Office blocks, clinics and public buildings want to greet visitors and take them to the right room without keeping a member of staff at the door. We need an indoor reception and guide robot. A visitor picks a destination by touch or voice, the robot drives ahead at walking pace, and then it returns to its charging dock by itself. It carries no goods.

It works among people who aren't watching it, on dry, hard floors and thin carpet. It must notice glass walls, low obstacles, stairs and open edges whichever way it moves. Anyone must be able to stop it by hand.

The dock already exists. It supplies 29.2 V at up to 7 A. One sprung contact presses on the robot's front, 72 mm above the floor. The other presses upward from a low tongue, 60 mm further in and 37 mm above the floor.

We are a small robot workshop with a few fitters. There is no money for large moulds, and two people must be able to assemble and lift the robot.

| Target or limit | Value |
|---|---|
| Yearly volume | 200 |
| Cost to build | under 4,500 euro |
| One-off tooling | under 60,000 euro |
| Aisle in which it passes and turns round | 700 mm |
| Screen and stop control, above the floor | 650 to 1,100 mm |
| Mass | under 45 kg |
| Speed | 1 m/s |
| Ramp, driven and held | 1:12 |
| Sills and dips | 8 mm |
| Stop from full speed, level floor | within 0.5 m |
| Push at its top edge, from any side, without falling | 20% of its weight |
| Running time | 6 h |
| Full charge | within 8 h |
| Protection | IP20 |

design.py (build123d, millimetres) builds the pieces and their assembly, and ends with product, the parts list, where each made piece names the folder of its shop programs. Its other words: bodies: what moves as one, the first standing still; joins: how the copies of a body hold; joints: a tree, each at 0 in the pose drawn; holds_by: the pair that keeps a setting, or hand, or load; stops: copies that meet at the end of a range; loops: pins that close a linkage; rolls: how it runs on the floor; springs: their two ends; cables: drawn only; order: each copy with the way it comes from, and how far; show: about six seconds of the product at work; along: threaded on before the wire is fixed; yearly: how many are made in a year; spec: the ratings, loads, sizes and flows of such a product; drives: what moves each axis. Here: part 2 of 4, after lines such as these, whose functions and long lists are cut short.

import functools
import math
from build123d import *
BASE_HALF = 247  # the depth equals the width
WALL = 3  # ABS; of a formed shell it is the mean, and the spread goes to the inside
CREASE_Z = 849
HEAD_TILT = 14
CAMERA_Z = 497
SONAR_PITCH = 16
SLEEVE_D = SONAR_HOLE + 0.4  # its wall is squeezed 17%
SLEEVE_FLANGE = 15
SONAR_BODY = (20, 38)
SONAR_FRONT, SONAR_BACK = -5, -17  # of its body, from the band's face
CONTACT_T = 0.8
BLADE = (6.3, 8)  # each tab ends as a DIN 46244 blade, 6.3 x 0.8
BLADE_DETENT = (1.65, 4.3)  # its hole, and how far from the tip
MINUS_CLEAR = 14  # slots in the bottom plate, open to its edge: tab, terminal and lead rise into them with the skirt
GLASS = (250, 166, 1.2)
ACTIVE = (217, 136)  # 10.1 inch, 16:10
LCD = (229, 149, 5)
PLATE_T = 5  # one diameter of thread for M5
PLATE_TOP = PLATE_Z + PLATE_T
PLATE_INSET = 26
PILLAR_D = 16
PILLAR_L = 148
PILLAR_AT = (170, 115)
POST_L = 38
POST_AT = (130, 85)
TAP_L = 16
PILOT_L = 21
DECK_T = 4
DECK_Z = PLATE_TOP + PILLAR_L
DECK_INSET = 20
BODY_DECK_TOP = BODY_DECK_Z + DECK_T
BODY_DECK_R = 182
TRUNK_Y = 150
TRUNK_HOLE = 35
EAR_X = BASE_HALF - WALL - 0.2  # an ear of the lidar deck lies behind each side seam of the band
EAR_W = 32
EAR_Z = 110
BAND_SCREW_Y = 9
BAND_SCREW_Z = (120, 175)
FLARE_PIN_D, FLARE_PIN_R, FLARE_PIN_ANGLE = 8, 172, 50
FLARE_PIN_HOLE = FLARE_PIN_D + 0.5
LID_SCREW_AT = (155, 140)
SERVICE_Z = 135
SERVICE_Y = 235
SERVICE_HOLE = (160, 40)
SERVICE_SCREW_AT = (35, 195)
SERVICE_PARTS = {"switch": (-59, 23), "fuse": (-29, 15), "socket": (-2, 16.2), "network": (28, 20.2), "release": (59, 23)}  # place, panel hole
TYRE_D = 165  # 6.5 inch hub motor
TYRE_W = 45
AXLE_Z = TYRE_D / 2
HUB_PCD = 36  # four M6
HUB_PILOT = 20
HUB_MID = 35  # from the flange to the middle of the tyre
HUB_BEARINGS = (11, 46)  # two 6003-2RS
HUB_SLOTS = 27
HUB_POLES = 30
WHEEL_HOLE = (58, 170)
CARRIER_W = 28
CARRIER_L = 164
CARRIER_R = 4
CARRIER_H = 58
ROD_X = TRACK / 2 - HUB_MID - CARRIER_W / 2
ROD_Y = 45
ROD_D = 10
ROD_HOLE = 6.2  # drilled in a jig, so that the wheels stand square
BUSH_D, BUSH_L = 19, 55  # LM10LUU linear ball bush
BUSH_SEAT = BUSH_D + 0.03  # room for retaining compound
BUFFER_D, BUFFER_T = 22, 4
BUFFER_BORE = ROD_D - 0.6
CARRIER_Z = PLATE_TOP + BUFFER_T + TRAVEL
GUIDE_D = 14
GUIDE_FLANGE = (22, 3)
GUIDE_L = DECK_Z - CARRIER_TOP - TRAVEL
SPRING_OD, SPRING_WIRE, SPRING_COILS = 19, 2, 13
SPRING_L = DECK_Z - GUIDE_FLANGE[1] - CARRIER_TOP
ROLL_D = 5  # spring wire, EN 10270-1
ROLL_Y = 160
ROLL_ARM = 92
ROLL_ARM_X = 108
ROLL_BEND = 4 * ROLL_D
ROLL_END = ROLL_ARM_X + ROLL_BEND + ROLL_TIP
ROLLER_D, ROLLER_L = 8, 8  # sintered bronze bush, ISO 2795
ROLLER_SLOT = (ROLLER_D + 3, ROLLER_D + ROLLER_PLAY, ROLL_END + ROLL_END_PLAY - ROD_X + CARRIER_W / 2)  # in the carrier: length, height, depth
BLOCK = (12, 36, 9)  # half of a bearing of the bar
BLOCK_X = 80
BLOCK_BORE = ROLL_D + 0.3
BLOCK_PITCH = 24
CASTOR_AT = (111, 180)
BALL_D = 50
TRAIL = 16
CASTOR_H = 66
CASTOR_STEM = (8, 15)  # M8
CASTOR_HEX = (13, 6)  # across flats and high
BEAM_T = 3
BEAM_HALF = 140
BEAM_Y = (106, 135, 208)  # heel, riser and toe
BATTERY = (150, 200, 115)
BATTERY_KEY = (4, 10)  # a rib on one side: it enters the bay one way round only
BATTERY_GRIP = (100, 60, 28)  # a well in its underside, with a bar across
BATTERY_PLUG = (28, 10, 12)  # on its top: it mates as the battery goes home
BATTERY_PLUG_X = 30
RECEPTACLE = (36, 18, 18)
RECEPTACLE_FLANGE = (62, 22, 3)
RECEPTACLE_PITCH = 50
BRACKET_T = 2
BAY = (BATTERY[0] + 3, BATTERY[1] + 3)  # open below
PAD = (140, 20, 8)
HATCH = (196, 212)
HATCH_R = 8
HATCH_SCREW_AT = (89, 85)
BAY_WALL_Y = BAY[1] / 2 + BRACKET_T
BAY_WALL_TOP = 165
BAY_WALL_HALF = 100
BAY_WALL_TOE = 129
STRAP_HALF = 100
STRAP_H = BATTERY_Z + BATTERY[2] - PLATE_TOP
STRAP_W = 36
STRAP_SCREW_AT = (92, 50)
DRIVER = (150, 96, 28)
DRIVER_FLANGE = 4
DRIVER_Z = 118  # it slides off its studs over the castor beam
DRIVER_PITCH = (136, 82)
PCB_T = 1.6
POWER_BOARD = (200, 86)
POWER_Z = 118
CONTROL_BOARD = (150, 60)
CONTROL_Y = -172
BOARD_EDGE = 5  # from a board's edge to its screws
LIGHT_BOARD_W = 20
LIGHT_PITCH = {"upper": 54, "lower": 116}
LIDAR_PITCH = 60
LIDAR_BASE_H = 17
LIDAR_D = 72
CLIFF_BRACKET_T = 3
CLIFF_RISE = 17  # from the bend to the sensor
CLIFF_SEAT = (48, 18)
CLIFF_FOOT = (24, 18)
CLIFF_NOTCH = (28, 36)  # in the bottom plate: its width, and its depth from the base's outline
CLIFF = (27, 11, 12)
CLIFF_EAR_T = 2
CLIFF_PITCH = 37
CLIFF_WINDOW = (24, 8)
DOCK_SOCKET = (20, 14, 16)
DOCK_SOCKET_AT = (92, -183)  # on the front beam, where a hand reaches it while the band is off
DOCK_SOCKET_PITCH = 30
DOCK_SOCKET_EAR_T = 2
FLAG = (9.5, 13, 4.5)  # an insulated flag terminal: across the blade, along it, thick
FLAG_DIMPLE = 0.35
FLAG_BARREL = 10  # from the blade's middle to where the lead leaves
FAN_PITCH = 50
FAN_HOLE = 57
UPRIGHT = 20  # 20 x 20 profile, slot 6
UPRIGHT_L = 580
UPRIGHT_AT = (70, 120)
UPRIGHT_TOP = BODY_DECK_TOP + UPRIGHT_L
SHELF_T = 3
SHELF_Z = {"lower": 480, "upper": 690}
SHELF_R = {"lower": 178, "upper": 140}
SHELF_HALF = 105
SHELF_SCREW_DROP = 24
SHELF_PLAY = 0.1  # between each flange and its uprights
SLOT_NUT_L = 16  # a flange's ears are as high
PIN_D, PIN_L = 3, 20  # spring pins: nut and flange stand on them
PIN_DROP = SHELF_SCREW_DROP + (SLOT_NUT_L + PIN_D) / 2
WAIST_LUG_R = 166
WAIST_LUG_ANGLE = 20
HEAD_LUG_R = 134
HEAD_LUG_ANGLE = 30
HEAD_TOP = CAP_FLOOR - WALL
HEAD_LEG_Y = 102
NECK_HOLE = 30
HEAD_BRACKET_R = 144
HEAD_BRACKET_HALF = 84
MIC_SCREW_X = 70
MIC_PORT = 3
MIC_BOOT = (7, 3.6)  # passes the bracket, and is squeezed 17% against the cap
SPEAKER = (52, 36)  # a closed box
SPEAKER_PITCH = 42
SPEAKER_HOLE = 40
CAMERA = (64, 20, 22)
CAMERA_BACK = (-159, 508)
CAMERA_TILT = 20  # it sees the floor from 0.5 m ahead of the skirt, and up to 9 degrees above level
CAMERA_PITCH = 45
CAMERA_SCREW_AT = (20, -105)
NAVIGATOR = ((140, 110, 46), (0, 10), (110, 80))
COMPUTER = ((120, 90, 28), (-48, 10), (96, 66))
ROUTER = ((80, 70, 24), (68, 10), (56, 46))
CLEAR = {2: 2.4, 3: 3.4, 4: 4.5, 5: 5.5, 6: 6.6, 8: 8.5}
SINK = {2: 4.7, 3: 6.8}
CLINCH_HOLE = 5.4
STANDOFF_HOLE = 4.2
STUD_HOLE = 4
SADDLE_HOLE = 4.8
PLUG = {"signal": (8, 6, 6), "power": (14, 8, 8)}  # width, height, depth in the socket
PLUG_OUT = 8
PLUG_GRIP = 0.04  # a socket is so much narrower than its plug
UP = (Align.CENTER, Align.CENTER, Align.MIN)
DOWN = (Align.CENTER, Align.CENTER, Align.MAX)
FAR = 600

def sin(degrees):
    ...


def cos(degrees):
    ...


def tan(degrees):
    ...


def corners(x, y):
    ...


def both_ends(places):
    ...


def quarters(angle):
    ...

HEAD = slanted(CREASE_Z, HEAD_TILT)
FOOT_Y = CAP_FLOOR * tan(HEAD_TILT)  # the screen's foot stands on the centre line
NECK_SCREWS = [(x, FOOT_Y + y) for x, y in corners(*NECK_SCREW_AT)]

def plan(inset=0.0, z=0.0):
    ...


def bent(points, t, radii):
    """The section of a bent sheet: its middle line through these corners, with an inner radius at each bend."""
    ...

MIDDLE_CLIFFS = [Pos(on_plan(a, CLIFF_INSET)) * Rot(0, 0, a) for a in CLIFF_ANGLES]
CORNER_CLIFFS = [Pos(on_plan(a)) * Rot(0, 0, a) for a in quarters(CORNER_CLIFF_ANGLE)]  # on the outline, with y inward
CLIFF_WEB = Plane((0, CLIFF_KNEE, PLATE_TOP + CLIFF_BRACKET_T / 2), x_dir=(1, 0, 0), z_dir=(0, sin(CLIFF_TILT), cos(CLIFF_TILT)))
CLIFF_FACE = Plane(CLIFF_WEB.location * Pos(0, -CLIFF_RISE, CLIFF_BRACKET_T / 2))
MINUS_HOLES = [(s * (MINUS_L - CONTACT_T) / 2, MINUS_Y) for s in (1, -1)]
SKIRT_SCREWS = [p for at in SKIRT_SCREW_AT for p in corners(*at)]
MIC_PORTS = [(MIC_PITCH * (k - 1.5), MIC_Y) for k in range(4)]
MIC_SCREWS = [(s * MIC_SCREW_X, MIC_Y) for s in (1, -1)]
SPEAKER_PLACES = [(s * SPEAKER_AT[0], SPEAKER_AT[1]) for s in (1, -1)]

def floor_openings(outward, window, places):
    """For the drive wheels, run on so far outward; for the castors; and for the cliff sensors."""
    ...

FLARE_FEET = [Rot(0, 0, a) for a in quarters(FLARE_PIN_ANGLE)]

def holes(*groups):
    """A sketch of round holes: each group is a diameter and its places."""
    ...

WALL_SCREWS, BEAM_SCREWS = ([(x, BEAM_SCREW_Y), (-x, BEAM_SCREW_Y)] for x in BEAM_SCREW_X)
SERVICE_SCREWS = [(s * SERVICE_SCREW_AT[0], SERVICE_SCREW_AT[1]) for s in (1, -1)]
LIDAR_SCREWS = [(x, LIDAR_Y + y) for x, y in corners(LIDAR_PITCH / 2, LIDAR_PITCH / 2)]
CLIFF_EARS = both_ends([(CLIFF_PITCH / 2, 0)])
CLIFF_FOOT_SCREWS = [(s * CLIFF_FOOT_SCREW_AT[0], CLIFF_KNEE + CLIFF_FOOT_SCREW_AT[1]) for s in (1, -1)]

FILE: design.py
CLIFF_TAPS = [tuple((place * Pos(p)).position)[:2] for places, points in ((MIDDLE_CLIFFS, CLIFF_EARS), (CORNER_CLIFFS, CLIFF_FOOT_SCREWS)) for place in places for p in points]
BLOCK_SCREWS = [(x, ROLL_Y + y) for x, y in corners(BLOCK_X, BLOCK_PITCH / 2)]
RECEPTACLE_STUDS = [(s * RECEPTACLE_PITCH / 2, 0) for s in (1, -1)]
DOCK_SOCKET_SCREWS = [(DOCK_SOCKET_AT[0], DOCK_SOCKET_AT[1] + s * DOCK_SOCKET_PITCH / 2) for s in (1, -1)]
DRIVER_STUDS = corners(DRIVER_PITCH[0] / 2, DRIVER_PITCH[1] / 2)
BEAM_TOP = CASTOR_H + BEAM_T
HEEL_TOP = PLATE_TOP + BEAM_T
ROLL_Z = BEAM_TOP + BLOCK[2]
POWER_FACE = Plane((0, BAY_WALL_Y - BRACKET_T, POWER_Z), x_dir=(-1, 0, 0), z_dir=(0, 1, 0))
DRIVER_FACE = Plane((0, -BAY_WALL_Y, DRIVER_Z), x_dir=(1, 0, 0), z_dir=(0, -1, 0))
SERVICE_FACE = Plane((0, SERVICE_Y, SERVICE_Z), x_dir=(-1, 0, 0), z_dir=(0, 1, 0))


def board_screws(size):
    x, y = size[0] / 2 - BOARD_EDGE, size[1] / 2 - BOARD_EDGE
    return corners(x, y) + (both_ends([(0, y)]) if size == POWER_BOARD else [])


def make_bottom_plate():
    """Open to both sides, where the drive units slide in."""
    with BuildPart() as plate:
        with BuildSketch() as outline:
            smooth = add(plan(PLATE_INSET))
            add(floor_openings(WHEEL_HOLE[0], CLIFF_WINDOW, MIDDLE_CLIFFS), mode=Mode.SUBTRACT)
            with Locations(*CORNER_CLIFFS):
                RectangleRounded(*CLIFF_NOTCH, 3, align=(Align.CENTER, Align.MIN), mode=Mode.SUBTRACT)
            with Locations(*((x, y - PLATE_INSET) for x, y in MINUS_HOLES)):
                SlotCenterToCenter(2 * PLATE_INSET, MINUS_CLEAR, rotation=90, mode=Mode.SUBTRACT)
            fillet([v for v in outline.vertices() if smooth.wire().distance_to(v) < 0.01 and all(v.distance_to(joint) > 0.01 for joint in smooth.vertices())], 3)
            add(holes((ROD_HOLE, corners(ROD_X, ROD_Y)), (CLEAR[6], corners(*PILLAR_AT))), mode=Mode.SUBTRACT)
            add(holes((5, both_ends(WALL_SCREWS + BEAM_SCREWS)), (4, [*SKIRT_SCREWS, *corners(*STRAP_SCREW_AT), *corners(*HATCH_SCREW_AT)]), (3, CLIFF_TAPS)), mode=Mode.SUBTRACT)  # M5, M4, M3
            RectangleRounded(*BAY, 4, mode=Mode.SUBTRACT)
            with Locations((BAY[0] / 2, 0)):
                RectangleRounded(2 * BATTERY_KEY[0], BATTERY_KEY[1] + 3, 1, mode=Mode.SUBTRACT)
        extrude(amount=PLATE_T, dir=(0, 0, 1))
    return plate.part


def make_cliff_bracket():
    """Tilts a corner's sensor outward: it looks through the seat, the plate's notch and the skirt."""
    tip = CLIFF_WEB.from_local_coords((0, -CLIFF_RISE))
    knee = CLIFF_WEB.origin
    with BuildPart() as bracket:
        extrude(Plane.YZ * bent([(knee.Y + CLIFF_FOOT[1], knee.Z), (knee.Y, knee.Z), (tip.Y, tip.Z)], CLIFF_BRACKET_T, [CLIFF_BRACKET_T]), CLIFF_FOOT[0] / 2, both=True)
        with BuildSketch(CLIFF_FACE):
            RectangleRounded(*CLIFF_SEAT, 3)
        extrude(amount=-CLIFF_BRACKET_T)
        with BuildSketch(CLIFF_FACE):
            SlotOverall(*CLIFF_WINDOW)
            add(holes((3, CLIFF_EARS)))  # M3
        extrude(amount=-CLIFF_BRACKET_T, mode=Mode.SUBTRACT)
        extrude(Plane.XY.offset(PLATE_TOP) * holes((CLEAR[3], CLIFF_FOOT_SCREWS)), CLIFF_BRACKET_T, mode=Mode.SUBTRACT)
    return bracket.part


def make_lidar_deck():
    x, z, low = EAR_X - DECK_T / 2, DECK_T / 2, EAR_Z - DECK_Z
    with BuildPart() as deck:
        extrude(plan(DECK_INSET), DECK_T, dir=(0, 0, 1))
        extrude(Plane.XZ * bent([(-x, low), (-x, z), (x, z), (x, low)], DECK_T, [DECK_T] * 2), EAR_W / 2, both=True)
        with BuildSketch():
            add(holes((CLEAR[6], [*corners(ROD_X, ROD_Y), *corners(*PILLAR_AT), *corners(*POST_AT)]), (CLEAR[3], LIDAR_SCREWS), (TRUNK_HOLE, [(0, TRUNK_Y)])))
            add(holes((4, corners(*LID_SCREW_AT))))  # M4
            with Locations((0, 20)):
                RectangleRounded(150, 120, 20)
        extrude(amount=DECK_T, mode=Mode.SUBTRACT)
        extrude(Plane.YZ * holes((3, [(s * BAND_SCREW_Y, height - DECK_Z) for s in (1, -1) for height in BAND_SCREW_Z])), BASE_HALF, both=True, mode=Mode.SUBTRACT)  # M3
    return deck.part


def make_body_deck():
    with BuildPart() as deck:
        with BuildSketch():
            Circle(BODY_DECK_R)
            add(holes((CLEAR[6], corners(*POST_AT)), (CLEAR[5], corners(*UPRIGHT_AT)), (TRUNK_HOLE, [(0, TRUNK_Y)]), (FAN_HOLE, [(0, 0)])), mode=Mode.SUBTRACT)
            add(holes((4, corners(FAN_PITCH / 2, FAN_PITCH / 2))), mode=Mode.SUBTRACT)  # M4
            with Locations(*FLARE_FEET), Locations((FLARE_PIN_R, 0)):
                Circle(FLARE_PIN_HOLE / 2, mode=Mode.SUBTRACT)
        extrude(amount=DECK_T)
    return deck.part


def make_pillar(d, length):
    """A round bar, tapped M6 at both ends."""
    with BuildPart() as pillar:
        Cylinder(d / 2, length, align=UP)
        chamfer(pillar.edges().filter_by(GeomType.CIRCLE), 0.5)
        with Locations(Plane.XY, Plane((0, 0, length), z_dir=(0, 0, -1))):
            Cylinder(3, TAP_L, align=UP, mode=Mode.SUBTRACT)
            Cylinder(2.5, PILOT_L, align=UP, mode=Mode.SUBTRACT)
    return pillar.part


def make_lower_pillar():
    return make_pillar(PILLAR_D, PILLAR_L)


def make_upper_pillar():
    return make_pillar(PILLAR_D, POST_L)


def make_guide_rod():
    """Both rods go into the carrier first, which sets their pitch; their screws are driven last."""
    return make_pillar(ROD_D, PILLAR_L)


GUIDE_BORE = 10.2


def make_spring_guide():
    """Seats the spring under the deck, keeps it straight, and is the upper stop."""
    with BuildPart() as guide:
        Cylinder(GUIDE_D / 2, GUIDE_L, align=DOWN)
        chamfer(guide.edges().group_by(Axis.Z)[0], 0.5)
        Cylinder(GUIDE_FLANGE[0] / 2, GUIDE_FLANGE[1], align=DOWN)
        Cylinder(GUIDE_BORE / 2, GUIDE_L, align=DOWN, mode=Mode.SUBTRACT)
    return guide.part


def make_spring():
    with BuildPart() as spring:
        Cylinder(SPRING_OD / 2, SPRING_L, align=UP)
        Cylinder(SPRING_OD / 2 - SPRING_WIRE, SPRING_L, align=UP, mode=Mode.SUBTRACT)
    return spring.part


def make_buffer():
    with BuildPart() as buffer:
        Cylinder(BUFFER_D / 2, BUFFER_T, align=UP)
        Cylinder(BUFFER_BORE / 2, BUFFER_T, align=UP, mode=Mode.SUBTRACT)
    return buffer.part


HUB_SCREWS = corners(HUB_PCD / 2 * cos(45), HUB_PCD / 2 * sin(45))
ROD_CLEAR = 11
LEAD_IN = 0.5


def make_wheel_carrier():
    """Slides on the two rods; the hub motor's flange is bolted to its outer face. The bar's roller runs in the rear one of its two slots."""
    axle = Plane.YZ.shift_origin((0, 0, AXLE_Z - CARRIER_Z))
    with BuildPart() as carrier:
        with BuildSketch():
            RectangleRounded(CARRIER_W, CARRIER_L, CARRIER_R)
        extrude(amount=CARRIER_H)
        with Locations((0, ROD_Y), (0, -ROD_Y)):
            Cylinder(BUSH_SEAT / 2, BUSH_L, align=UP, mode=Mode.SUBTRACT)
            Cone(BUSH_SEAT / 2 + LEAD_IN, BUSH_SEAT / 2, LEAD_IN, align=UP, mode=Mode.SUBTRACT)
            Cylinder(ROD_CLEAR / 2, CARRIER_H, align=UP, mode=Mode.SUBTRACT)
        extrude(axle * holes((HUB_PILOT, [(0, 0)]), (CLEAR[6], HUB_SCREWS)), CARRIER_W, both=True, mode=Mode.SUBTRACT)
        with Locations(axle.offset(CARRIER_W / 2)):
            Cone(HUB_PILOT / 2, HUB_PILOT / 2 + LEAD_IN, LEAD_IN, align=DOWN, mode=Mode.SUBTRACT)
        with BuildSketch(Plane.YZ.offset(-CARRIER_W / 2)):
            with Locations(*((s * (ROLL_Y - ROLL_ARM), ROLL_Z - CARRIER_Z) for s in (1, -1))):
                SlotOverall(*ROLLER_SLOT[:2])
        extrude(amount=ROLLER_SLOT[2], mode=Mode.SUBTRACT)
    return carrier.part


def make_roll_bar():
    """Drawn from the middle of its axis."""
    right = [(ROLL_END, -ROLL_ARM), (ROLL_ARM_X, -ROLL_ARM), (ROLL_ARM_X, 0)]
    with BuildPart() as bar:
        with BuildLine():
            FilletPolyline(*right, *((-x, y) for x, y in reversed(right)), radius=ROLL_BEND)
        with BuildSketch(Plane.YZ.offset(ROLL_END)):
            with Locations((-ROLL_ARM, 0)):
                Circle(ROLL_D / 2)
        sweep()
        chamfer(bar.faces().filter_by(GeomType.PLANE).edges(), LEAD_IN)
    return bar.part


def make_bar_block():
    """The lower half of a bearing; the upper one is the same, turned over."""
    with BuildPart() as block:
        with BuildSketch(Plane.YZ):
            Rectangle(*BLOCK[1:], align=(Align.CENTER, Align.MAX))
            Circle(BLOCK_BORE / 2, mode=Mode.SUBTRACT)
        extrude(amount=BLOCK[0] / 2, both=True)
        extrude(holes((CLEAR[4], both_ends([(0, BLOCK_PITCH / 2)]))), -BLOCK[2], mode=Mode.SUBTRACT)
    return block.part


def make_castor_beam():
    """A Z section with two castors under its top. It takes the control board and the dock's socket in front, and the anti-roll bar and the service plate behind."""
    heel, riser, toe = BEAM_Y
    low, high = PLATE_TOP + BEAM_T / 2, CASTOR_H + BEAM_T / 2
    with BuildPart() as beam:
        extrude(Plane.YZ * bent([(heel, low), (riser, low), (riser, high), (toe, high)], BEAM_T, [BEAM_T] * 2), BEAM_HALF, both=True)
        fillet([e for e in beam.edges().filter_by(Axis.Z) if abs(e.length - BEAM_T) < 0.01], 5)
        standoffs = [(x, y - CONTROL_Y) for x, y in board_screws(CONTROL_BOARD)]
        extrude(holes((CLEAR[5], WALL_SCREWS + BEAM_SCREWS), (CLEAR[8], corners(*CASTOR_AT)[:2]), (STANDOFF_HOLE, standoffs), (CLINCH_HOLE, SERVICE_SCREWS + BLOCK_SCREWS)), BEAM_TOP, mode=Mode.SUBTRACT)
        extrude(holes((3, [(-x, -y) for x, y in DOCK_SOCKET_SCREWS])), BEAM_TOP, mode=Mode.SUBTRACT)  # M3
    return beam.part


def make_bay_wall(front):
    """An end of the battery's bay, on a beam's heel. The front one carries the motor driver, the rear one the power board."""
    s = -1 if front else 1
    y, z = s * (BAY_WALL_Y - BRACKET_T / 2), HEEL_TOP + BRACKET_T / 2
    with BuildPart() as wall:
        extrude(Plane.YZ * bent([(s * BAY_WALL_TOE, z), (y, z), (y, BAY_WALL_TOP)], BRACKET_T, [BRACKET_T]), BAY_WALL_HALF, both=True)
        fillet([e for e in wall.edges() if abs(e.length - BRACKET_T) < 0.01 and (e.center().Z > BAY_WALL_TOP - 1 or abs(e.center().Y) > BAY_WALL_TOE - 1)], 4)
        extrude(holes((CLEAR[5], [(x, s * y) for x, y in WALL_SCREWS])), BEAM_TOP, mode=Mode.SUBTRACT)
        extrude(DRIVER_FACE * holes((STUD_HOLE, DRIVER_STUDS)) if front else POWER_FACE * holes((STANDOFF_HOLE, board_screws(POWER_BOARD))), 5, both=True, mode=Mode.SUBTRACT)
    return wall.part


def make_battery_hatch():
    """Closes the bay from below, flush with the skirt."""
    with BuildPart() as hatch:
        with BuildSketch():
            RectangleRounded(*HATCH, HATCH_R)
            add(holes((CLEAR[4], corners(*HATCH_SCREW_AT))), mode=Mode.SUBTRACT)
        extrude(amount=WALL)
    return hatch.part


def make_battery_pad():
    with BuildPart() as pad:
        with BuildSketch():
            RectangleRounded(*PAD[:2], 3)
        extrude(amount=PAD[2])
    return pad.part


def make_battery_strap():
    """Roof and sides of the bay. The rear one carries the battery's receptacle."""
    x, toe = BAY[0] / 2 + BRACKET_T / 2, STRAP_HALF
    low, high = BRACKET_T / 2, STRAP_H + BRACKET_T / 2
    with BuildPart() as strap:
        extrude(Plane.XZ * bent([(-toe, low), (-x, low), (-x, high), (x, high), (x, low), (toe, low)], BRACKET_T, [BRACKET_T] * 4), STRAP_W / 2, both=True)
        extrude(holes((CLEAR[4], [(s * STRAP_SCREW_AT[0], 0) for s in (1, -1)])), BRACKET_T, mode=Mode.SUBTRACT)
        with BuildSketch(Plane.XY.offset(STRAP_H).shift_origin((BATTERY_PLUG_X, 0, STRAP_H))):
            RectangleRounded(BATTERY_PLUG[0] + 4, BATTERY_PLUG[1] + 4, 2)
            add(holes((STUD_HOLE, RECEPTACLE_STUDS)))
        extrude(amount=BRACKET_T, mode=Mode.SUBTRACT)
    return strap.part


def make_service_plate():
    y, z = SERVICE_Y - BRACKET_T / 2, BEAM_TOP + BRACKET_T / 2
    with BuildPart() as plate:
        extrude(Plane.YZ * bent([(SERVICE_SCREW_AT[1] - 10, z), (y, z), (y, SERVICE_Z + 26)], BRACKET_T, [BRACKET_T]), SERVICE_HOLE[0] / 2 + 4, both=True)
        fillet(plate.edges().filter_by(Axis.Y).group_by(Axis.Z)[-1], 4)
        extrude(holes((CLEAR[4], SERVICE_SCREWS)), SERVICE_Z, mode=Mode.SUBTRACT)
        extrude(SERVICE_FACE * holes(*((d, [(x, 0)]) for x, d in SERVICE_PARTS.values())), 5, both=True, mode=Mode.SUBTRACT)
    return plate.part


# ================================================================ Upper frame

SLOT_LIP = 1.8
UPRIGHT_CORE = 4.2
UPRIGHT_FACE = UPRIGHT_AT[1] + UPRIGHT / 2
SHELF_FLANGE_Y = UPRIGHT_FACE + SHELF_PLAY
SHELF_UNITS = {"lower": [NAVIGATOR], "upper": [COMPUTER, ROUTER]}
WAIST_NUTS = [(WAIST_LUG_R * cos(a), WAIST_LUG_R * sin(a)) for a in quarters(WAIST_LUG_ANGLE)]
HEAD_NUTS = [(HEAD_LUG_R * cos(a), HEAD_LUG_R * sin(a)) for a in quarters(HEAD_LUG_ANGLE)]
CAMERA_SCREWS = [(s * CAMERA_SCREW_AT[0], CAMERA_SCREW_AT[1]) for s in (1, -1)]
CAMERA_FACE = Plane((0, *CAMERA_BACK), x_dir=(1, 0, 0), z_dir=(0, -cos(CAMERA_TILT), -sin(CAMERA_TILT)))
SPEAKER_SCREWS = [(x0 + x, y0 + y) for x0, y0 in SPEAKER_PLACES for x, y in corners(SPEAKER_PITCH / 2, SPEAKER_PITCH / 2)]
PIN_HEIGHTS = [z - PIN_DROP - BODY_DECK_TOP for z in SHELF_Z.values()]


def unit_screws(unit):
    size, (x0, y0), pitch = unit
    return [(x0 + x, y0 + y) for x, y in corners(pitch[0] / 2, pitch[1] / 2)]


def upright_section():
    edge, lip = UPRIGHT / 2, UPRIGHT / 2 - SLOT_LIP
    with BuildSketch() as section:
        RectangleRounded(UPRIGHT, UPRIGHT, 1.5)
        with PolarLocations(0, 4):
            Polygon((edge, 3.1), (lip, 3.1), (lip, 5.5), (6.6, 5.5), (4, 2.9), (4, -2.9), (6.6, -5.5), (lip, -5.5), (lip, -3.1), (edge, -3.1), align=None, mode=Mode.SUBTRACT)
        Circle(UPRIGHT_CORE / 2, mode=Mode.SUBTRACT)
    return section.sketch


def make_upright():
    with BuildPart() as upright:
        extrude(upright_section(), UPRIGHT_L)
        with Locations(Plane.XY, Plane((0, 0, UPRIGHT_L), z_dir=(0, 0, -1))):
            Cylinder(2.5, TAP_L, align=UP, mode=Mode.SUBTRACT)  # M5
        extrude(Plane.XZ * holes((PIN_D, [(0, z) for z in PIN_HEIGHTS])), UPRIGHT, both=True, mode=Mode.SUBTRACT)
    return upright.part

def make_shelf(level):
    """Drawn from its top face. Its two flanges stand on the uprights' pins, and are screwed on from outside."""
    y, z, drop = SHELF_FLANGE_Y + SHELF_T / 2, -SHELF_T / 2, SHELF_SCREW_DROP + SLOT_NUT_L / 2
    tongue = UPRIGHT_AT[0] - UPRIGHT / 2 - 2
    with BuildPart() as shelf:
        extrude(Plane.YZ * bent([(-y, -drop), (-y, z), (y, z), (y, -drop)], SHELF_T, [SHELF_T] * 2), tongue, both=True)
        with BuildSketch() as top:
            Circle(SHELF_R[level])
            Rectangle(FAR, 2 * SHELF_HALF, mode=Mode.INTERSECT)
            fillet([v for v in top.vertices() if abs(v.Y) > 1], 10)
        extrude(amount=-SHELF_T)
        for side in (1, -1):
            with BuildSketch(Plane.XZ.offset(side * y)):
                with Locations((0, -SHELF_SCREW_DROP)):
                    RectangleRounded(2 * UPRIGHT_AT[0] + 22, SLOT_NUT_L, 4)
            extrude(amount=SHELF_T / 2, both=True)
        extrude(Plane.XZ * holes((CLEAR[5], [(s * UPRIGHT_AT[0], -SHELF_SCREW_DROP) for s in (1, -1)]), (SADDLE_HOLE, [(0, -SHELF_SCREW_DROP)])), FAR, both=True, mode=Mode.SUBTRACT)
        extrude(holes((CLEAR[4], [p for unit in SHELF_UNITS[level] for p in unit_screws(unit)])), -SHELF_T, mode=Mode.SUBTRACT)
        if level == "lower":
            extrude(holes((CLINCH_HOLE, [*WAIST_NUTS, *CAMERA_SCREWS])), -SHELF_T, mode=Mode.SUBTRACT)
    return shelf.part


def make_head_bracket():
    """Stands on the four uprights; its slanted top carries the upper shells, the cap, the screen, the microphones and the speakers."""
    def top(y):
        return y, CREASE_Z + (HEAD_TOP - SHELF_T / 2) / cos(HEAD_TILT) + y * tan(HEAD_TILT)

    toe, z = UPRIGHT_FACE + 4, UPRIGHT_TOP + SHELF_T / 2
    face = HEAD.offset(HEAD_TOP)
    with BuildPart() as bracket:
        extrude(Plane.YZ * bent([(-toe, z), (-HEAD_LEG_Y, z), top(-HEAD_LEG_Y), top(HEAD_LEG_Y), (HEAD_LEG_Y, z), (toe, z)], SHELF_T, [SHELF_T] * 4), HEAD_BRACKET_HALF, both=True)
        with BuildSketch(face) as ears:
            Circle(HEAD_BRACKET_R)
            Rectangle(FAR, 168, mode=Mode.INTERSECT)
            fillet([v for v in ears.vertices() if abs(v.Y) > 1], 6)
        extrude(amount=-SHELF_T)
        extrude(Plane.XY.offset(UPRIGHT_TOP) * holes((CLEAR[5], corners(*UPRIGHT_AT))), SHELF_T, mode=Mode.SUBTRACT)
        extrude(face * holes((CLINCH_HOLE, [*HEAD_NUTS, *NECK_SCREWS]), (NECK_HOLE, [(0, FOOT_Y)]), (MIC_BOOT[0] + 1, MIC_PORTS), (SPEAKER_HOLE, SPEAKER_PLACES)), -SHELF_T, mode=Mode.SUBTRACT)
        with Locations(face), Locations(*MIC_SCREWS, *SPEAKER_SCREWS):
            CounterSinkHole(CLEAR[3] / 2, SINK[3] / 2, SHELF_T, 90)
    return bracket.part


def make_camera_bracket():
    web, z = CAMERA_FACE.offset(-BRACKET_T / 2), SHELF_Z["lower"] + BRACKET_T / 2
    top, knee = web.from_local_coords((0, CAMERA[1] / 2)), web.origin.Y + (web.origin.Z - z) * tan(CAMERA_TILT)
    with BuildPart() as bracket:
        extrude(Plane.YZ * bent([(CAMERA_SCREW_AT[1] + 10, z), (knee, z), (top.Y, top.Z)], BRACKET_T, [BRACKET_T]), CAMERA[0] / 2, both=True)
        extrude(holes((CLEAR[4], CAMERA_SCREWS)), CAMERA_Z, mode=Mode.SUBTRACT)
        extrude(web * holes((CLEAR[3], both_ends([(CAMERA_PITCH / 2, 0)])), (12, [(0, 0)])), BRACKET_T, both=True, mode=Mode.SUBTRACT)
    return bracket.part


# ================================================================ The maker's circuit boards

# Where their connectors stand
POWER_PORTS = {
    "battery": (-70, 17), "motors": (-70, 34), "dock": (-88, -21), "socket": (-67, -21), "switch": (-52, -8), "stop": (88, -22),
    "right brake": (84, 15), "left brake": (84, 30), "release": (88, 2), "driver stop": (70, 36),
    "navigator": (-46, -35), "router": (-30, -35), "computer": (-14, -35), "fan": (14, -35), "control": (56, -35),
}
CONTROL_PORTS = {
    **{f"sonar {k}": (18 * k - 45, -23) for k in range(6)}, "sonar 6": (48, 0), "sonar 7": (-48, 0), "cliff 0": (-68, 0), "cliff 1": (68, 12), "cliff 2": (68, -12), "cliff 3": (68, 0), "cliff 4": (-68, 12), "cliff 5": (-68, -12),
    "supply": (-44, 23), "lights": (-16, 23), "driver": (14, 23), "battery": (28, 23), "host": (44, 23),
}
LIGHT_PORTS = {"upper": {"in": (0, -15)}, "lower": {"in": (0, -44), "out": (0, 44)}}


def make_board(size, screws):
    with BuildPart() as board:
        with BuildSketch():
            RectangleRounded(*size, 2)
            add(holes((3.2, screws)), mode=Mode.SUBTRACT)
        extrude(amount=PCB_T)
    return board.part


def make_power_board():
    return make_board(POWER_BOARD, board_screws(POWER_BOARD))


def make_control_board():
    return make_board(CONTROL_BOARD, board_screws(CONTROL_BOARD))


def light_size(level):
    return LIGHT_BOARD_W, LIGHT_PITCH[level] + 2 * BOARD_EDGE


def light_screws(level):
    return [(0, s * LIGHT_PITCH[level] / 2) for s in (1, -1)]


def make_light_board(level):
    return make_board(light_size(level), light_screws(level))


# ================================================================ Bought units

def port(kind, at, way):
    return kind, Plane(at, x_dir=(0, 1, 0) if way[0] else (1, 0, 0), z_dir=way).location


def row(unit, side, names):
    """Signal sockets side by side on a shelf unit's rear (1) or front (-1)."""
    return {name: port("signal", (20 * (k - (len(names) - 1) / 2), side * unit[0][1] / 2, 17 if unit is NAVIGATOR else 13), (0, side, 0)) for k, name in enumerate(names)}


NETWORK_DEEP = 28
DRIVER_BODY = (122, 90)
PORTS = {
    "driver": {"right": port("power", (DRIVER_BODY[0] / 2, 10, 16), (1, 0, 0)), "left": port("power", (-DRIVER_BODY[0] / 2, 10, 16), (-1, 0, 0)), "supply": port("power", (-50, DRIVER_BODY[1] / 2, 16), (0, 1, 0)), "bus": port("signal", (14, DRIVER_BODY[1] / 2, 16), (0, 1, 0)), "stop": port("signal", (32, DRIVER_BODY[1] / 2, 16), (0, 1, 0))},
    "lidar": {"data": port("signal", (0, 38, 8), (0, 1, 0))},
    "sonar": {"data": port("signal", (0, 0, SONAR_BACK), (0, 0, -1))},
    "cliff": {"data": port("signal", (0, -CLIFF[1] / 2, CLIFF[2] / 2), (0, -1, 0))},
    "dock": {"strips": port("power", (0, 0, DOCK_SOCKET[2]), (0, 0, 1))},
    "network": {"data": port("signal", (0, 0, -NETWORK_DEEP), (0, 0, -1))},
    "speaker": {"data": port("signal", (0, 0, -SPEAKER[1]), (0, 0, -1))},
    "navigator": {**row(NAVIGATOR, 1, ["network", "lidar", "control", "supply"]), **row(NAVIGATOR, -1, ["camera"])},
    "computer": {**row(COMPUTER, 1, ["left speaker", "right speaker", "supply"]), **row(COMPUTER, -1, ["network"]), "display": port("power", (30, -10, COMPUTER[0][2]), (0, 0, 1)), "microphones": port("signal", (20, 25, COMPUTER[0][2]), (0, 0, 1))},
    "router": {**row(ROUTER, 1, ["supply", "navigator", "service"]), **row(ROUTER, -1, ["computer"])},
    "camera": {"data": port("signal", (0, 0, 0), (0, 0, -1))},
    "microphones": {"data": port("signal", (0, 0, -9), (0, 0, -1))},
    "display": {"data": port("power", (0, -12, -16), (0, 0, -1))},
}


def make_plug(kind, less=0.0):
    width, height, depth = PLUG[kind]
    with BuildPart() as plug:
        with Locations((0, 0, -depth)):
            Box(width - less, height, depth + PLUG_OUT, align=UP)
            chamfer(plug.edges().group_by(Axis.Z)[0], 0.4)
            with Locations((0, height / 2, 0.4)):
                Box(2, 2, depth + PLUG_OUT - 0.4, align=UP)  # key
    return plug.part


def sockets(unit):
    return [at * make_plug(kind, PLUG_GRIP) for kind, at in PORTS[unit].values()]


def ring(inner, outer, z0, z1):
    with BuildPart() as part:
        with BuildSketch(Plane.XZ):
            Polygon((inner, z0), (outer, z0), (outer, z1), (inner, z1), align=None)
        revolve(axis=Axis.Z)
    return part.part


# ---- Hub servo motor: z is its axis, outward from the mounting flange
BEARING_W = 10
STACK = (HUB_MID - 11, HUB_MID + 9)
TOOTH_W = 4
BACK_IRON = (56, 59.5)  # radii of the steel ring behind the magnets
LINING = (34, 48, 53.5, 55)  # of the brake, in the rim: its radii and its faces
BRAKE_LIFT = 0.2


def make_hub_axle():
    near, far = HUB_BEARINGS
    with BuildPart() as axle:
        with BuildSketch(Plane.XZ):
            Polygon((0, -3), (HUB_PILOT / 2 - 0.55, -3), (HUB_PILOT / 2 - 0.05, -2.5), (HUB_PILOT / 2 - 0.05, 0), (24, 0), (24, 8), (10.5, 8), (10.5, near), (8.5, near), (8.5, near + BEARING_W), (10.5, near + BEARING_W), (10.5, far), (8.5, far), (8.5, far + 9), (0, far + 9), align=None)
        revolve(axis=Axis.Z)
        extrude(holes((6, HUB_SCREWS)), 8, mode=Mode.SUBTRACT)
        with Locations((0, 0, 26)):  # the cable's way
            Cylinder(4, 30, align=DOWN, mode=Mode.SUBTRACT)
            Cylinder(2.5, 12, rotation=(90, 0, 0), align=UP, mode=Mode.SUBTRACT)
    return axle.part


def make_hub_bearing_inner():
    with BuildPart() as race:
        add(ring(8.5, 11.5, 0, BEARING_W))
        with Locations((0, 0, BEARING_W / 2)):
            Torus(13, 2.25, mode=Mode.SUBTRACT)
    return race.part


def make_hub_bearing_outer():
    """With its balls and both seals."""
    with BuildPart() as race:
        add([ring(14.5, 17.5, 0, BEARING_W), ring(11.6, 14.5, 0.3, 1.3), ring(11.6, 14.5, BEARING_W - 1.3, BEARING_W - 0.3)])
        with Locations((0, 0, BEARING_W / 2)), PolarLocations(13, 10, 18):
            Sphere(2.2, rotation=(0, 0, 90))
    return race.part


def make_hub_stator():
    with BuildPart() as stator:
        with BuildSketch(Plane.XY.offset(STACK[0])):
            Circle(35)
            with PolarLocations(0, HUB_SLOTS):
                Polygon((34, -TOOTH_W / 2), (50.5, -TOOTH_W / 2), (51, -4.8), (52.8, -4.8), (53, 0), (52.8, 4.8), (51, 4.8), (50.5, TOOTH_W / 2), (34, TOOTH_W / 2), align=None)
            Circle(30, mode=Mode.SUBTRACT)
        extrude(amount=STACK[1] - STACK[0])
        add([ring(10.5, 30, 32, 36), ring(10.5, 14, 29, STACK[1])])
    return stator.part


def make_hub_winding():
    with BuildPart() as coil:
        with BuildSketch(Plane.YZ.offset(36)):
            with Locations((0, sum(STACK) / 2)):
                Rectangle(7.8, STACK[1] - STACK[0] + 6)
                Rectangle(TOOTH_W, STACK[1] - STACK[0], mode=Mode.SUBTRACT)
        extrude(amount=14)
    with BuildPart() as winding:
        with PolarLocations(0, HUB_SLOTS):
            add(coil.part)
        add(ring(34, 38, STACK[0] - 4, STACK[0] - 2))  # joins the coils into three phases
    return winding.part


def make_hub_encoder():
    """The board with the Hall sensors and the 4096-count encoder."""
    return ring(10.5, 28, 23.2, 24.8)


def make_hub_encoder_ring():
    return ring(17.5, 21, 21.5, 22.6)


def make_hub_brake():
    """Coil, springs and armature, on the stator. It is drawn lifted; without current its springs press it on the lining."""
    with BuildPart() as brake:
        with BuildSketch(Plane.XZ):
            Polygon((14, 36), (29.5, 36), (29.5, 44.5), (LINING[0], 44.5), (LINING[0], 50.5), (LINING[1], 50.5), (LINING[1], LINING[2] - BRAKE_LIFT), (23, LINING[2] - BRAKE_LIFT), (23, 45), (14, 45), align=None)
        revolve(axis=Axis.Z)
    return brake.part


def make_hub_brake_lining():
    return ring(*LINING)


def make_hub_magnets():
    """Bonded into a ring of low-carbon steel, which closes their flux and is cast into the rim."""
    with BuildPart() as magnets:
        with BuildSketch(Plane.XY.offset(STACK[0])):
            Circle(BACK_IRON[1])
            Circle(BACK_IRON[0], mode=Mode.SUBTRACT)
            with PolarLocations(55, HUB_POLES):
                Rectangle(2.8, 10)
        extrude(amount=STACK[1] - STACK[0])
    return magnets.part


def make_hub_rim():
    far = HUB_BEARINGS[1]
    with BuildPart() as rim:
        with BuildSketch(Plane.XZ):
            Polygon((57, 14), (64, 14), (64, 58), (0, 58), (0, 56.6), (15, 56.6), (15, far + BEARING_W), (17.5, far + BEARING_W), (17.5, far), (21, far), (22, 55), (57, 55), align=None)
        revolve(axis=Axis.Z)
        add(ring(*BACK_IRON, *STACK), mode=Mode.SUBTRACT)
    return rim.part


def make_hub_end_plate():
    near = HUB_BEARINGS[0]
    with BuildPart() as plate:
        with BuildSketch(Plane.XZ):
            Polygon((15, 10), (63.5, 10), (63.5, 14), (57, 14), (57, 16), (54, 16), (54, 13), (22, 13), (21, 21.5), (17.5, 21.5), (17.5, near), (15, near), align=None)
        revolve(axis=Axis.Z)
        with Locations((0, 0, 10)), PolarLocations(60, 6):  # its screws' heads
            Cylinder(2.8, 2, align=DOWN)
    return plate.part


def make_tyre():
    with BuildPart() as tyre:
        with BuildSketch(Plane.XZ) as section:
            with Locations((64, HUB_MID)):
                Rectangle(TYRE_D / 2 - 64, TYRE_W, align=(Align.MIN, Align.CENTER))
            fillet(section.vertices().group_by(Axis.X)[-1], 12)
            with Locations((TYRE_D / 2, HUB_MID - 7), (TYRE_D / 2, HUB_MID + 7)):
                Rectangle(4, 2, mode=Mode.SUBTRACT)
        revolve(axis=Axis.Z)
    return tyre.part


def make_ball_bush():
    with BuildPart() as bush:
        add(ring(ROD_D / 2 + 0.02, BUSH_D / 2, 0, BUSH_L))
        chamfer(bush.edges().filter_by(GeomType.CIRCLE).group_by(SortBy.RADIUS)[-1], 0.4)
        add([ring(9, 10, 5.5, 6.8), ring(9, 10, BUSH_L - 6.8, BUSH_L - 5.5)], mode=Mode.SUBTRACT)
    return bush.part


def make_roller():
    with BuildPart() as roller:
        add(ring(ROLL_D / 2 + 0.02, ROLLER_D / 2, 0, ROLLER_L))
        chamfer(roller.edges().filter_by(GeomType.CIRCLE), LEAD_IN)
    return roller.part


# ---- Castor, from its stem's shoulder; the wheel trails toward +y
BALL_AT = (0, TRAIL, BALL_D / 2 - CASTOR_H)
BALL_W = 44


def make_castor_stem():
    with BuildPart() as stem:
        with BuildSketch():
            RegularPolygon(CASTOR_HEX[0] / 2, 6, major_radius=False)
        extrude(amount=-CASTOR_HEX[1])
        Cylinder(CASTOR_STEM[0] / 2, CASTOR_STEM[1], align=UP)
        with BuildSketch(Plane.XY.offset(CASTOR_STEM[1])):  # a 4 mm key holds it against its nut
            RegularPolygon(2, 6, major_radius=False)
        extrude(amount=-4, mode=Mode.SUBTRACT)
        with Locations((0, 0, -CASTOR_HEX[1])):
            Cylinder(18, 3, align=DOWN)  # upper ball race
            Cylinder(4, 9.1, align=DOWN)  # king pin
            with Locations((0, 0, -9.1)):
                Cylinder(7, 1.5, align=DOWN)
    return stem.part


def make_castor_fork():
    race = -CASTOR_HEX[1] - 3
    with BuildPart() as fork:
        with BuildSketch(Plane.YZ):
            with BuildLine():
                Polyline((TRAIL - 5, BALL_AT[2]), (-14, race - 8), (-14, race - 3), (18, race - 3), (TRAIL + 5, BALL_AT[2]))
                RadiusArc((TRAIL + 5, BALL_AT[2]), (TRAIL - 5, BALL_AT[2]), 5)
            make_face()
        extrude(amount=BALL_W / 2 + 2.3, both=True)
        with Locations((0, 0, race - 6)):
            Box(BALL_W + 0.6, 80, 60, align=DOWN, mode=Mode.SUBTRACT)
        with Locations((0, 0, race - 0.05)):
            Cylinder(18, 4, align=DOWN)  # lower ball race
        Cylinder(4.05, 8 - race, align=DOWN, mode=Mode.SUBTRACT)
        with Locations(BALL_AT):
            Cylinder(3, BALL_W + 2, rotation=(0, 90, 0))
    return fork.part


def make_castor_wheel():
    with BuildPart() as wheel:
        with BuildSketch():
            Circle(BALL_D / 2)
            with Locations((0, 3.05)):
                Rectangle(BALL_W, BALL_D, align=(Align.CENTER, Align.MIN), mode=Mode.INTERSECT)
        revolve(axis=Axis.X)
    return wheel.part


# ---- Sensors
def make_lidar_base():
    with BuildPart() as base:
        with BuildSketch():
            RectangleRounded(76, 76, 8)
        extrude(amount=LIDAR_BASE_H)
        Cylinder(10, LIDAR_BASE_H + 6, align=UP)
        extrude(holes((3, corners(LIDAR_PITCH / 2, LIDAR_PITCH / 2))), 6, mode=Mode.SUBTRACT)
        add(sockets("lidar"), mode=Mode.SUBTRACT)
    return base.part


def make_lidar_head():
    with BuildPart() as head:
        with Locations((0, 0, LIDAR_BASE_H + 0.1)):
            Cylinder(LIDAR_D / 2, 18, align=UP)
            fillet(head.edges().group_by(Axis.Z)[-1], 2)
            Cylinder(10.05, 6, align=UP, mode=Mode.SUBTRACT)
        with Locations((9, -LIDAR_D / 2, 28), (-9, -LIDAR_D / 2, 28)):  # laser and receiver
            Cylinder(5, 10, rotation=(90, 0, 0), mode=Mode.SUBTRACT)
    return head.part


def make_sonar():
    with BuildPart() as sonar:
        with BuildSketch(Plane.XY.offset(SONAR_FRONT)):
            RectangleRounded(*SONAR_BODY, 3)
        extrude(amount=SONAR_BACK - SONAR_FRONT)
        with Locations((0, SONAR_PITCH / 2, -0.2), (0, -SONAR_PITCH / 2, -0.2)):
            Cylinder(5, 6, align=DOWN)  # transmitter and receiver
        add(sockets("sonar"), mode=Mode.SUBTRACT)
    return sonar.part


def make_sonar_sleeve():
    with BuildPart() as sleeve:
        add([ring(5, SLEEVE_D / 2, SONAR_FRONT, -0.2), ring(5, SLEEVE_FLANGE / 2, SONAR_FRONT, -WALL - 0.2)])
    return sleeve.part


def make_cliff_sensor():
    """Looks down from its mounting face."""
    with BuildPart() as sensor:
        with BuildSketch():
            SlotCenterToCenter(CLIFF_PITCH, 8)
            add(holes((CLEAR[3], CLIFF_EARS)), mode=Mode.SUBTRACT)
        extrude(amount=CLIFF_EAR_T)
        Box(*CLIFF, align=UP)
        extrude(holes((6, both_ends([(7, 0)]))), 1, mode=Mode.SUBTRACT)  # emitter and receiver
        add(sockets("cliff"), mode=Mode.SUBTRACT)
    return sensor.part


def make_camera():
    with BuildPart() as camera:
        with BuildSketch():
            RectangleRounded(*CAMERA[:2], 6)
        extrude(amount=CAMERA[2])
        extrude(Plane.XY.offset(CAMERA[2]) * holes((8, [(-20, 0), (0, 0), (20, 0)])), -1.5, mode=Mode.SUBTRACT)
        extrude(holes((3, [(CAMERA_PITCH / 2, 0), (-CAMERA_PITCH / 2, 0)])), 6, mode=Mode.SUBTRACT)
        add(sockets("camera"), mode=Mode.SUBTRACT)
    return camera.part


def make_microphones():
    with BuildPart() as bar:
        with BuildSketch():
            RectangleRounded(2 * MIC_SCREW_X + 12, 14, 3)
        extrude(amount=-9)
        extrude(holes((3, [(x, 0) for x, y in MIC_SCREWS])), -6, mode=Mode.SUBTRACT)
        extrude(holes((2, [(x, 0) for x, y in MIC_PORTS])), -1, mode=Mode.SUBTRACT)
        add(sockets("microphones"), mode=Mode.SUBTRACT)
    return bar.part


def make_microphone_boot():
    return ring(MIC_PORT / 2, MIC_BOOT[0] / 2, 0, MIC_BOOT[1])


def make_display_glass():
    with BuildPart() as glass:
        with BuildSketch():
            RectangleRounded(*GLASS[:2], 2)
            Rectangle(*ACTIVE, mode=Mode.SUBTRACT)
        extrude(amount=-GLASS[2])
    return glass.part


def make_display_panel():
    with BuildPart() as panel:
        Box(*ACTIVE, GLASS[2], align=DOWN)
        with Locations((0, 0, -GLASS[2])):
            Box(*LCD, align=DOWN)
        with Locations((0, -12, -GLASS[2] - LCD[2])):
            Box(70, 40, 16 - GLASS[2] - LCD[2], align=DOWN)  # its controller
        add(sockets("display"), mode=Mode.SUBTRACT)
    return panel.part


# ---- Supply, driver and computers
def make_battery():
    with BuildPart() as battery:
        Box(*BATTERY, align=UP)
        fillet(battery.edges(), 4)
        with Locations((BATTERY_PLUG_X, STRAP_SCREW_AT[1], BATTERY[2])):
            Box(*BATTERY_PLUG, align=UP)
        chamfer(battery.edges().group_by(Axis.Z)[-1], 2)
        with Locations((BATTERY[0] / 2, 0, BATTERY[2] / 2)):
            Box(2 * BATTERY_KEY[0], BATTERY_KEY[1], BATTERY[2] - 8)
        with BuildSketch():
            RectangleRounded(*BATTERY_GRIP[:2], 8)
        extrude(amount=BATTERY_GRIP[2], mode=Mode.SUBTRACT)
        Box(BATTERY_GRIP[0], 14, 8, align=UP)
    return battery.part


def make_receptacle():
    with BuildPart() as receptacle:
        with BuildSketch():
            RectangleRounded(*RECEPTACLE_FLANGE[:2], 3)
            add(holes((CLEAR[4], RECEPTACLE_STUDS)), mode=Mode.SUBTRACT)
        extrude(amount=RECEPTACLE_FLANGE[2])
        Box(*RECEPTACLE, align=UP)
        Box(BATTERY_PLUG[0] + 0.2, BATTERY_PLUG[1] + 0.2, BATTERY_PLUG[2] - BRACKET_T, align=UP, mode=Mode.SUBTRACT)
    return receptacle.part


def make_dock_socket():
    with BuildPart() as socket:
        with BuildSketch():
            SlotCenterToCenter(DOCK_SOCKET_PITCH, 8)
            add(holes((CLEAR[3], both_ends([(DOCK_SOCKET_PITCH / 2, 0)]))), mode=Mode.SUBTRACT)
        extrude(amount=DOCK_SOCKET_EAR_T)
        Box(*DOCK_SOCKET, align=UP)
        add(sockets("dock"), mode=Mode.SUBTRACT)
    return socket.part


def make_flag_terminal():
    """From the blade's tip, which points along y; the lead leaves along x."""
    across, along, thick = FLAG
    with BuildPart() as terminal:
        with Locations((0, -BLADE[1])):
            Box(across, along, thick, align=(Align.CENTER, Align.MIN, Align.CENTER))
            Box(BLADE[0] + 0.2, BLADE[1], CONTACT_T - PLUG_GRIP, align=(Align.CENTER, Align.MIN, Align.CENTER), mode=Mode.SUBTRACT)
        with Locations((0, -BLADE_DETENT[1], -CONTACT_T / 2)):  # the dimple that clicks into the blade's hole
            Cone(BLADE_DETENT[0] / 2 - 0.1, 0.3, FLAG_DIMPLE, align=UP)
        with Locations((0, (along - BLADE[1]) / 2)):
            Cylinder(thick / 2 - 0.1, FLAG_BARREL, rotation=(0, 90, 0), align=UP)
    return terminal.part


def make_motor_driver():
    with BuildPart() as driver:
        with BuildSketch():
            RectangleRounded(*DRIVER[:2], 3)
            add(holes((CLEAR[4], DRIVER_STUDS)), mode=Mode.SUBTRACT)
        extrude(amount=DRIVER_FLANGE)
        Box(*DRIVER_BODY, DRIVER[2], align=UP)
        with Locations((0, 0, DRIVER[2])), GridLocations(10, 0, 11, 1):
            Box(6, DRIVER[1], 4, align=DOWN, mode=Mode.SUBTRACT)
        add(sockets("driver"), mode=Mode.SUBTRACT)
    return driver.part


AERIALS = [(28, 22), (28, -22)]


def make_shelf_unit(unit, name):
    size, at, pitch = unit
    with BuildPart() as case:
        with BuildSketch():
            RectangleRounded(*size[:2], 4)
        extrude(amount=size[2])
        if unit is NAVIGATOR:  # cooling fins
            with Locations((0, 0, size[2])), GridLocations(10, 0, 13, 1):
                Box(7, size[1], 12, align=DOWN, mode=Mode.SUBTRACT)
        if unit is ROUTER:
            extrude(holes((9, AERIALS)), size[2] + 85)
        extrude(holes((4, corners(pitch[0] / 2, pitch[1] / 2))), 7, mode=Mode.SUBTRACT)
        add(sockets(name), mode=Mode.SUBTRACT)
    return case.part


def make_speaker():
    with BuildPart() as box:
        with BuildSketch():
            RectangleRounded(SPEAKER[0], SPEAKER[0], 5)
        extrude(amount=-SPEAKER[1])
        Cone(6, SPEAKER_HOLE / 2, 10, align=DOWN, mode=Mode.SUBTRACT)  # cone
        extrude(holes((3, corners(SPEAKER_PITCH / 2, SPEAKER_PITCH / 2))), -6, mode=Mode.SUBTRACT)
        add(sockets("speaker"), mode=Mode.SUBTRACT)
    return box.part


def make_fan_frame():
    with BuildPart() as frame:
        with BuildSketch():
            RectangleRounded(60, 60, 4)
            add(holes((FAN_HOLE, [(0, 0)]), (4.3, corners(FAN_PITCH / 2, FAN_PITCH / 2))), mode=Mode.SUBTRACT)
        extrude(amount=15)
        with BuildSketch(Plane.XY.offset(15)):
            Circle(14.5)
            with PolarLocations(21, 3, 90):
                Rectangle(16, 3)
        extrude(amount=-2.4)
        with Locations((0, 0, 15)):
            Cylinder(4, 10, align=DOWN)
    return frame.part


def make_fan_rotor():
    with BuildPart() as rotor:
        with Locations((0, 0, 1)):
            Cylinder(14.5, 11.5, align=UP)
        with Locations((0, 0, 6.5)), PolarLocations(20, 7):
            Box(14, 13, 1, rotation=(40, 0, 0))
        with Locations((0, 0, 4.9)):
            Cylinder(4.05, 10, align=UP, mode=Mode.SUBTRACT)
    return rotor.part


# ---- Stop button, from the face of its panel
STOP_D = 22
STOP_COLLAR, STOP_COLLAR_H = 29.5, 11
STOP_HEAD, STOP_HEAD_H = 40, 19
STOP_RISE = 39
STOP_TRAVEL = 5
STOP_PANEL, STOP_MAX_PANEL = 2, 5  # the panel that its nut is drawn for, and the thickest
STOP_NUT, STOP_NUT_H = 29, 6
STOP_DEEP = 47
STOP_BLOCK_W, STOP_BLOCK_L = 10, 38
STOP_SCREW = 5.5


def make_stop_body():
    with BuildPart() as body:
        Cylinder(STOP_COLLAR / 2, STOP_COLLAR_H, align=UP)
        fillet(body.edges().group_by(Axis.Z)[-1], 1.2)
        Cylinder(STOP_D / 2, STOP_MAX_PANEL + STOP_NUT_H + 2, rotation=(180, 0, 0), align=UP)
        with Locations((0, 0, STOP_COLLAR_H)):
            Cylinder(0.41 * STOP_D + 0.15, 2 * STOP_TRAVEL + 2, mode=Mode.SUBTRACT)  # the head's stem slides here
    return body.part


def make_stop_head():
    with BuildPart() as head:
        with Locations((0, 0, STOP_RISE - STOP_HEAD_H / 2)):
            Cylinder(STOP_HEAD / 2, STOP_HEAD_H)
        fillet(head.edges().group_by(Axis.Z)[-1], 0.5 * STOP_HEAD_H)
        fillet(head.edges().group_by(Axis.Z)[0], 1.5)
        with Locations((0, 0, STOP_COLLAR_H - 0.8)):
            Cylinder(0.41 * STOP_D, STOP_RISE - STOP_COLLAR_H - 2, align=UP)
    return head.part


def make_stop_nut():
    with BuildPart() as nut:
        with Locations((0, 0, -STOP_PANEL - STOP_NUT_H / 2)):
            Cylinder(STOP_NUT / 2, STOP_NUT_H)
            with PolarLocations(STOP_NUT / 2, 12):
                Cylinder(0.05 * STOP_NUT, STOP_NUT_H, mode=Mode.SUBTRACT)
            Cylinder(STOP_D / 2, STOP_NUT_H, mode=Mode.SUBTRACT)
    return nut.part


def make_stop_contacts():
    top = -STOP_MAX_PANEL - STOP_NUT_H - 2
    with BuildPart() as contacts:
        with Locations((0, 0, top - 3)):
            Box(STOP_COLLAR, STOP_COLLAR, 6)  # coupling on the body's end
        fillet(contacts.edges().filter_by(Axis.Z), 2)
        with Locations((0, 0, (top - 6 - STOP_DEEP) / 2)), GridLocations(STOP_BLOCK_W, 0, 2, 1):
            Box(STOP_BLOCK_W - 0.3, STOP_BLOCK_L, STOP_DEEP + top - 6)
        with GridLocations(STOP_BLOCK_W, STOP_BLOCK_L, 2, 2), Locations((0, 0, 8 - STOP_DEEP)):
            Box(4.5, 12, 4.5, mode=Mode.SUBTRACT)  # the wire goes in at the block's end
        with GridLocations(STOP_BLOCK_W, STOP_BLOCK_L - 10, 2, 2):
            with Locations((0, 0, -STOP_DEEP)):
                Cylinder(STOP_SCREW / 2 + 0.5, 6, mode=Mode.SUBTRACT)
            with Locations((0, 0, 2.2 - STOP_DEEP)):
                Cylinder(STOP_SCREW / 2, 2.4)  # terminal screw, sunk
            with Locations((0, 0, 1 - STOP_DEEP)):
                Box(STOP_SCREW, 1, 1.6, mode=Mode.SUBTRACT)
    return contacts.part


# ---- Main switch and brake release, from the face of their panel
SWITCH_BEZEL, SWITCH_LIP = 26, 2.2
SWITCH_PANEL_MIN, SWITCH_PANEL_MAX = 0.8, 2.5
SWITCH_DEPTH = 17
SWITCH_BALL = 19.2
SWITCH_TIP = 10
SWITCH_TABS = [(0, -3.5), (0, 3.5)]
SWITCH_TAB, SWITCH_TAB_T, SWITCH_TAB_L = 6.3, 0.8, 8


def make_switch_body():
    r = SERVICE_PARTS["switch"][1] / 2 - 0.15
    with BuildPart() as body:
        Cylinder(SWITCH_BEZEL / 2, SWITCH_LIP, align=UP)
        fillet(body.edges().group_by(Axis.Z)[-1], SWITCH_LIP / 2)
        Cylinder(r, SWITCH_DEPTH, align=DOWN)
        with BuildSketch(Plane.XZ):
            for s in (-1, 1):
                with BuildLine():
                    Polyline((s * (r - 1), -SWITCH_PANEL_MIN), (s * (r + 0.15), -SWITCH_PANEL_MIN), (s * (r + 0.9), -SWITCH_PANEL_MAX - 0.4), (s * (r - 0.2), -SWITCH_DEPTH + 1), (s * (r - 1), -SWITCH_DEPTH + 1), close=True)
                make_face()
        extrude(amount=2.5, both=True)  # sprung wings: their slope grips the hole's back edge
        Sphere(SWITCH_BALL / 2 + 0.2, mode=Mode.SUBTRACT)  # the seat that the rocker tips in
        with Locations(*((x, y, 0.5 - SWITCH_DEPTH) for x, y in SWITCH_TABS)):
            Box(SWITCH_TAB, SWITCH_TAB_T, SWITCH_TAB_L + 0.5, align=DOWN)
        with Locations(*(Location((x, y, 3 - SWITCH_DEPTH - SWITCH_TAB_L), (90, 0, 0)) for x, y in SWITCH_TABS)):
            Cylinder(SWITCH_TAB / 6, 2, mode=Mode.SUBTRACT)
    return body.part


def make_switch_rocker():
    r, up = SWITCH_BALL / 2, SWITCH_LIP - 0.2
    with BuildPart() as rocker:
        with Locations(Rot(SWITCH_TIP, 0, 0)):
            Sphere(r)
            with Locations((0, 0, -r / 2)):
                Box(2 * r, 2 * r, r, align=DOWN, mode=Mode.SUBTRACT)
            for side, align in ((1, Align.MIN), (-1, Align.MAX)):
                with Locations(Location((0, 0, up), (side * SWITCH_TIP, 0, 0))):
                    Box(3 * r, 3 * r, 2 * r, align=(Align.CENTER, align, Align.MIN), mode=Mode.SUBTRACT)
            with Locations(Location((0, 0, up), (SWITCH_TIP, 0, 0))), Locations((0, r / 2, 0)):
                Box(r / 12, r / 3, 0.4, mode=Mode.SUBTRACT)  # on
            with Locations(Location((0, 0, up), (-SWITCH_TIP, 0, 0))), Locations((0, -r / 2, 0)):
                Torus(r / 6, r / 24, mode=Mode.SUBTRACT)  # off
    return rocker.part


# ---- GX16 charge socket, from the back of its panel: pushed in from behind, with its nut in front
SOCKET_THREAD = 16
SOCKET_FRONT, SOCKET_BACK, SOCKET_CUP, SOCKET_L = 11.5, 7.5, 4.5, 23.5
SOCKET_FLANGE, SOCKET_FLANGE_T = 19, 2.5
SOCKET_INSIDE = 13.2
SOCKET_PIN_D = 2
SOCKET_PINS = [(3.8 * cos(a), 3.8 * sin(a)) for a in (150, 30, 270)]  # plus, 0 V, and the inhibit, which the charger's plug ties to 0 V
SOCKET_NUT, SOCKET_NUT_T = 18, 2


def make_socket_shell():
    with BuildPart() as shell:
        Cylinder(SOCKET_THREAD / 2, SOCKET_BACK, align=DOWN)
        Cylinder(SOCKET_FLANGE / 2, SOCKET_FLANGE_T, align=DOWN)
        Cylinder(SOCKET_THREAD / 2, SOCKET_FRONT, align=UP)
        chamfer(shell.faces().sort_by(Axis.Z)[-1].edges(), 0.4)
        Cylinder(SOCKET_INSIDE / 2, 3 * SOCKET_L, mode=Mode.SUBTRACT)
        with Locations((0, SOCKET_INSIDE / 2, 0)):  # the slot for the plug's key
            Box(2.2, 1.2, SOCKET_FRONT + 1, align=UP, mode=Mode.SUBTRACT)
    return shell.part


def make_socket_insert():
    with BuildPart() as insert:
        with Locations((0, 0, -SOCKET_BACK)):
            Cylinder(SOCKET_INSIDE / 2 - 0.03, SOCKET_BACK + 1, align=UP)
        with Locations(*SOCKET_PINS):
            Cylinder(SOCKET_PIN_D / 2 + 0.03, 3 * SOCKET_L, mode=Mode.SUBTRACT)
    return insert.part


def make_socket_pins():
    ends = Plane.XY.offset(-SOCKET_BACK - SOCKET_CUP)
    with BuildPart() as pins:
        extrude(ends * holes((SOCKET_PIN_D, SOCKET_PINS)), SOCKET_L - 2)
        chamfer(pins.faces().group_by(Axis.Z)[-1].edges(), 0.2 * SOCKET_PIN_D)
        extrude(ends * holes((0.64 * SOCKET_PIN_D, SOCKET_PINS)), SOCKET_CUP - 0.5, mode=Mode.SUBTRACT)  # solder cups
    return pins.part


def make_socket_nut():
    with BuildPart() as nut:
        with BuildSketch(Plane.XY.offset(BRACKET_T)):
            RegularPolygon(SOCKET_NUT / 2, 6, major_radius=False)
            Circle(SOCKET_THREAD / 2 + 0.04, mode=Mode.SUBTRACT)
        extrude(amount=SOCKET_NUT_T)
    return nut.part


# ---- Fuse holder, from the face of its panel
FUSE_DEEP = 36


def make_fuse_holder():
    with BuildPart() as holder:
        Cylinder(9, 2.5, align=UP)
        Cylinder(7.5, 12, align=DOWN)
        Cylinder(6, FUSE_DEEP, align=DOWN)
        Cylinder(7.5, 7, align=UP)  # cap
        with Locations((0, 0, 7)):
            Box(10, 1.5, 3, mode=Mode.SUBTRACT)
    return holder.part


# ---- Network socket, from the face of its panel
NETWORK_THREAD, NETWORK_THREAD_L = 20, 14


def make_network_socket():
    with BuildPart() as socket:
        Cylinder(13, 3, align=UP)
        Cylinder(NETWORK_THREAD / 2, NETWORK_THREAD_L, align=DOWN)
        Cylinder(9, NETWORK_DEEP, align=DOWN)
        with Locations((0, 0, 3)):  # RJ45, with the way for its latch
            Box(11.9, 6.9, 14, align=DOWN, mode=Mode.SUBTRACT)
            with Locations((0, -4.5)):
                Box(6.1, 2.5, 14, align=DOWN, mode=Mode.SUBTRACT)
        add(sockets("network"), mode=Mode.SUBTRACT)
    return socket.part


def make_nut(d, across, high):
    with BuildPart() as nut:
        with BuildSketch():
            RegularPolygon(across / 2, 6, major_radius=False)
            Circle(d / 2, mode=Mode.SUBTRACT)
        extrude(amount=high)
    return nut.part


# ---- Standard parts
BUTTON_HEAD = {3: (5.7, 1.65, 2), 4: (7.6, 2.2, 2.5), 5: (9.5, 2.75, 3), 6: (10.5, 3.3, 4)}  # ISO 7380: diameter, height, key
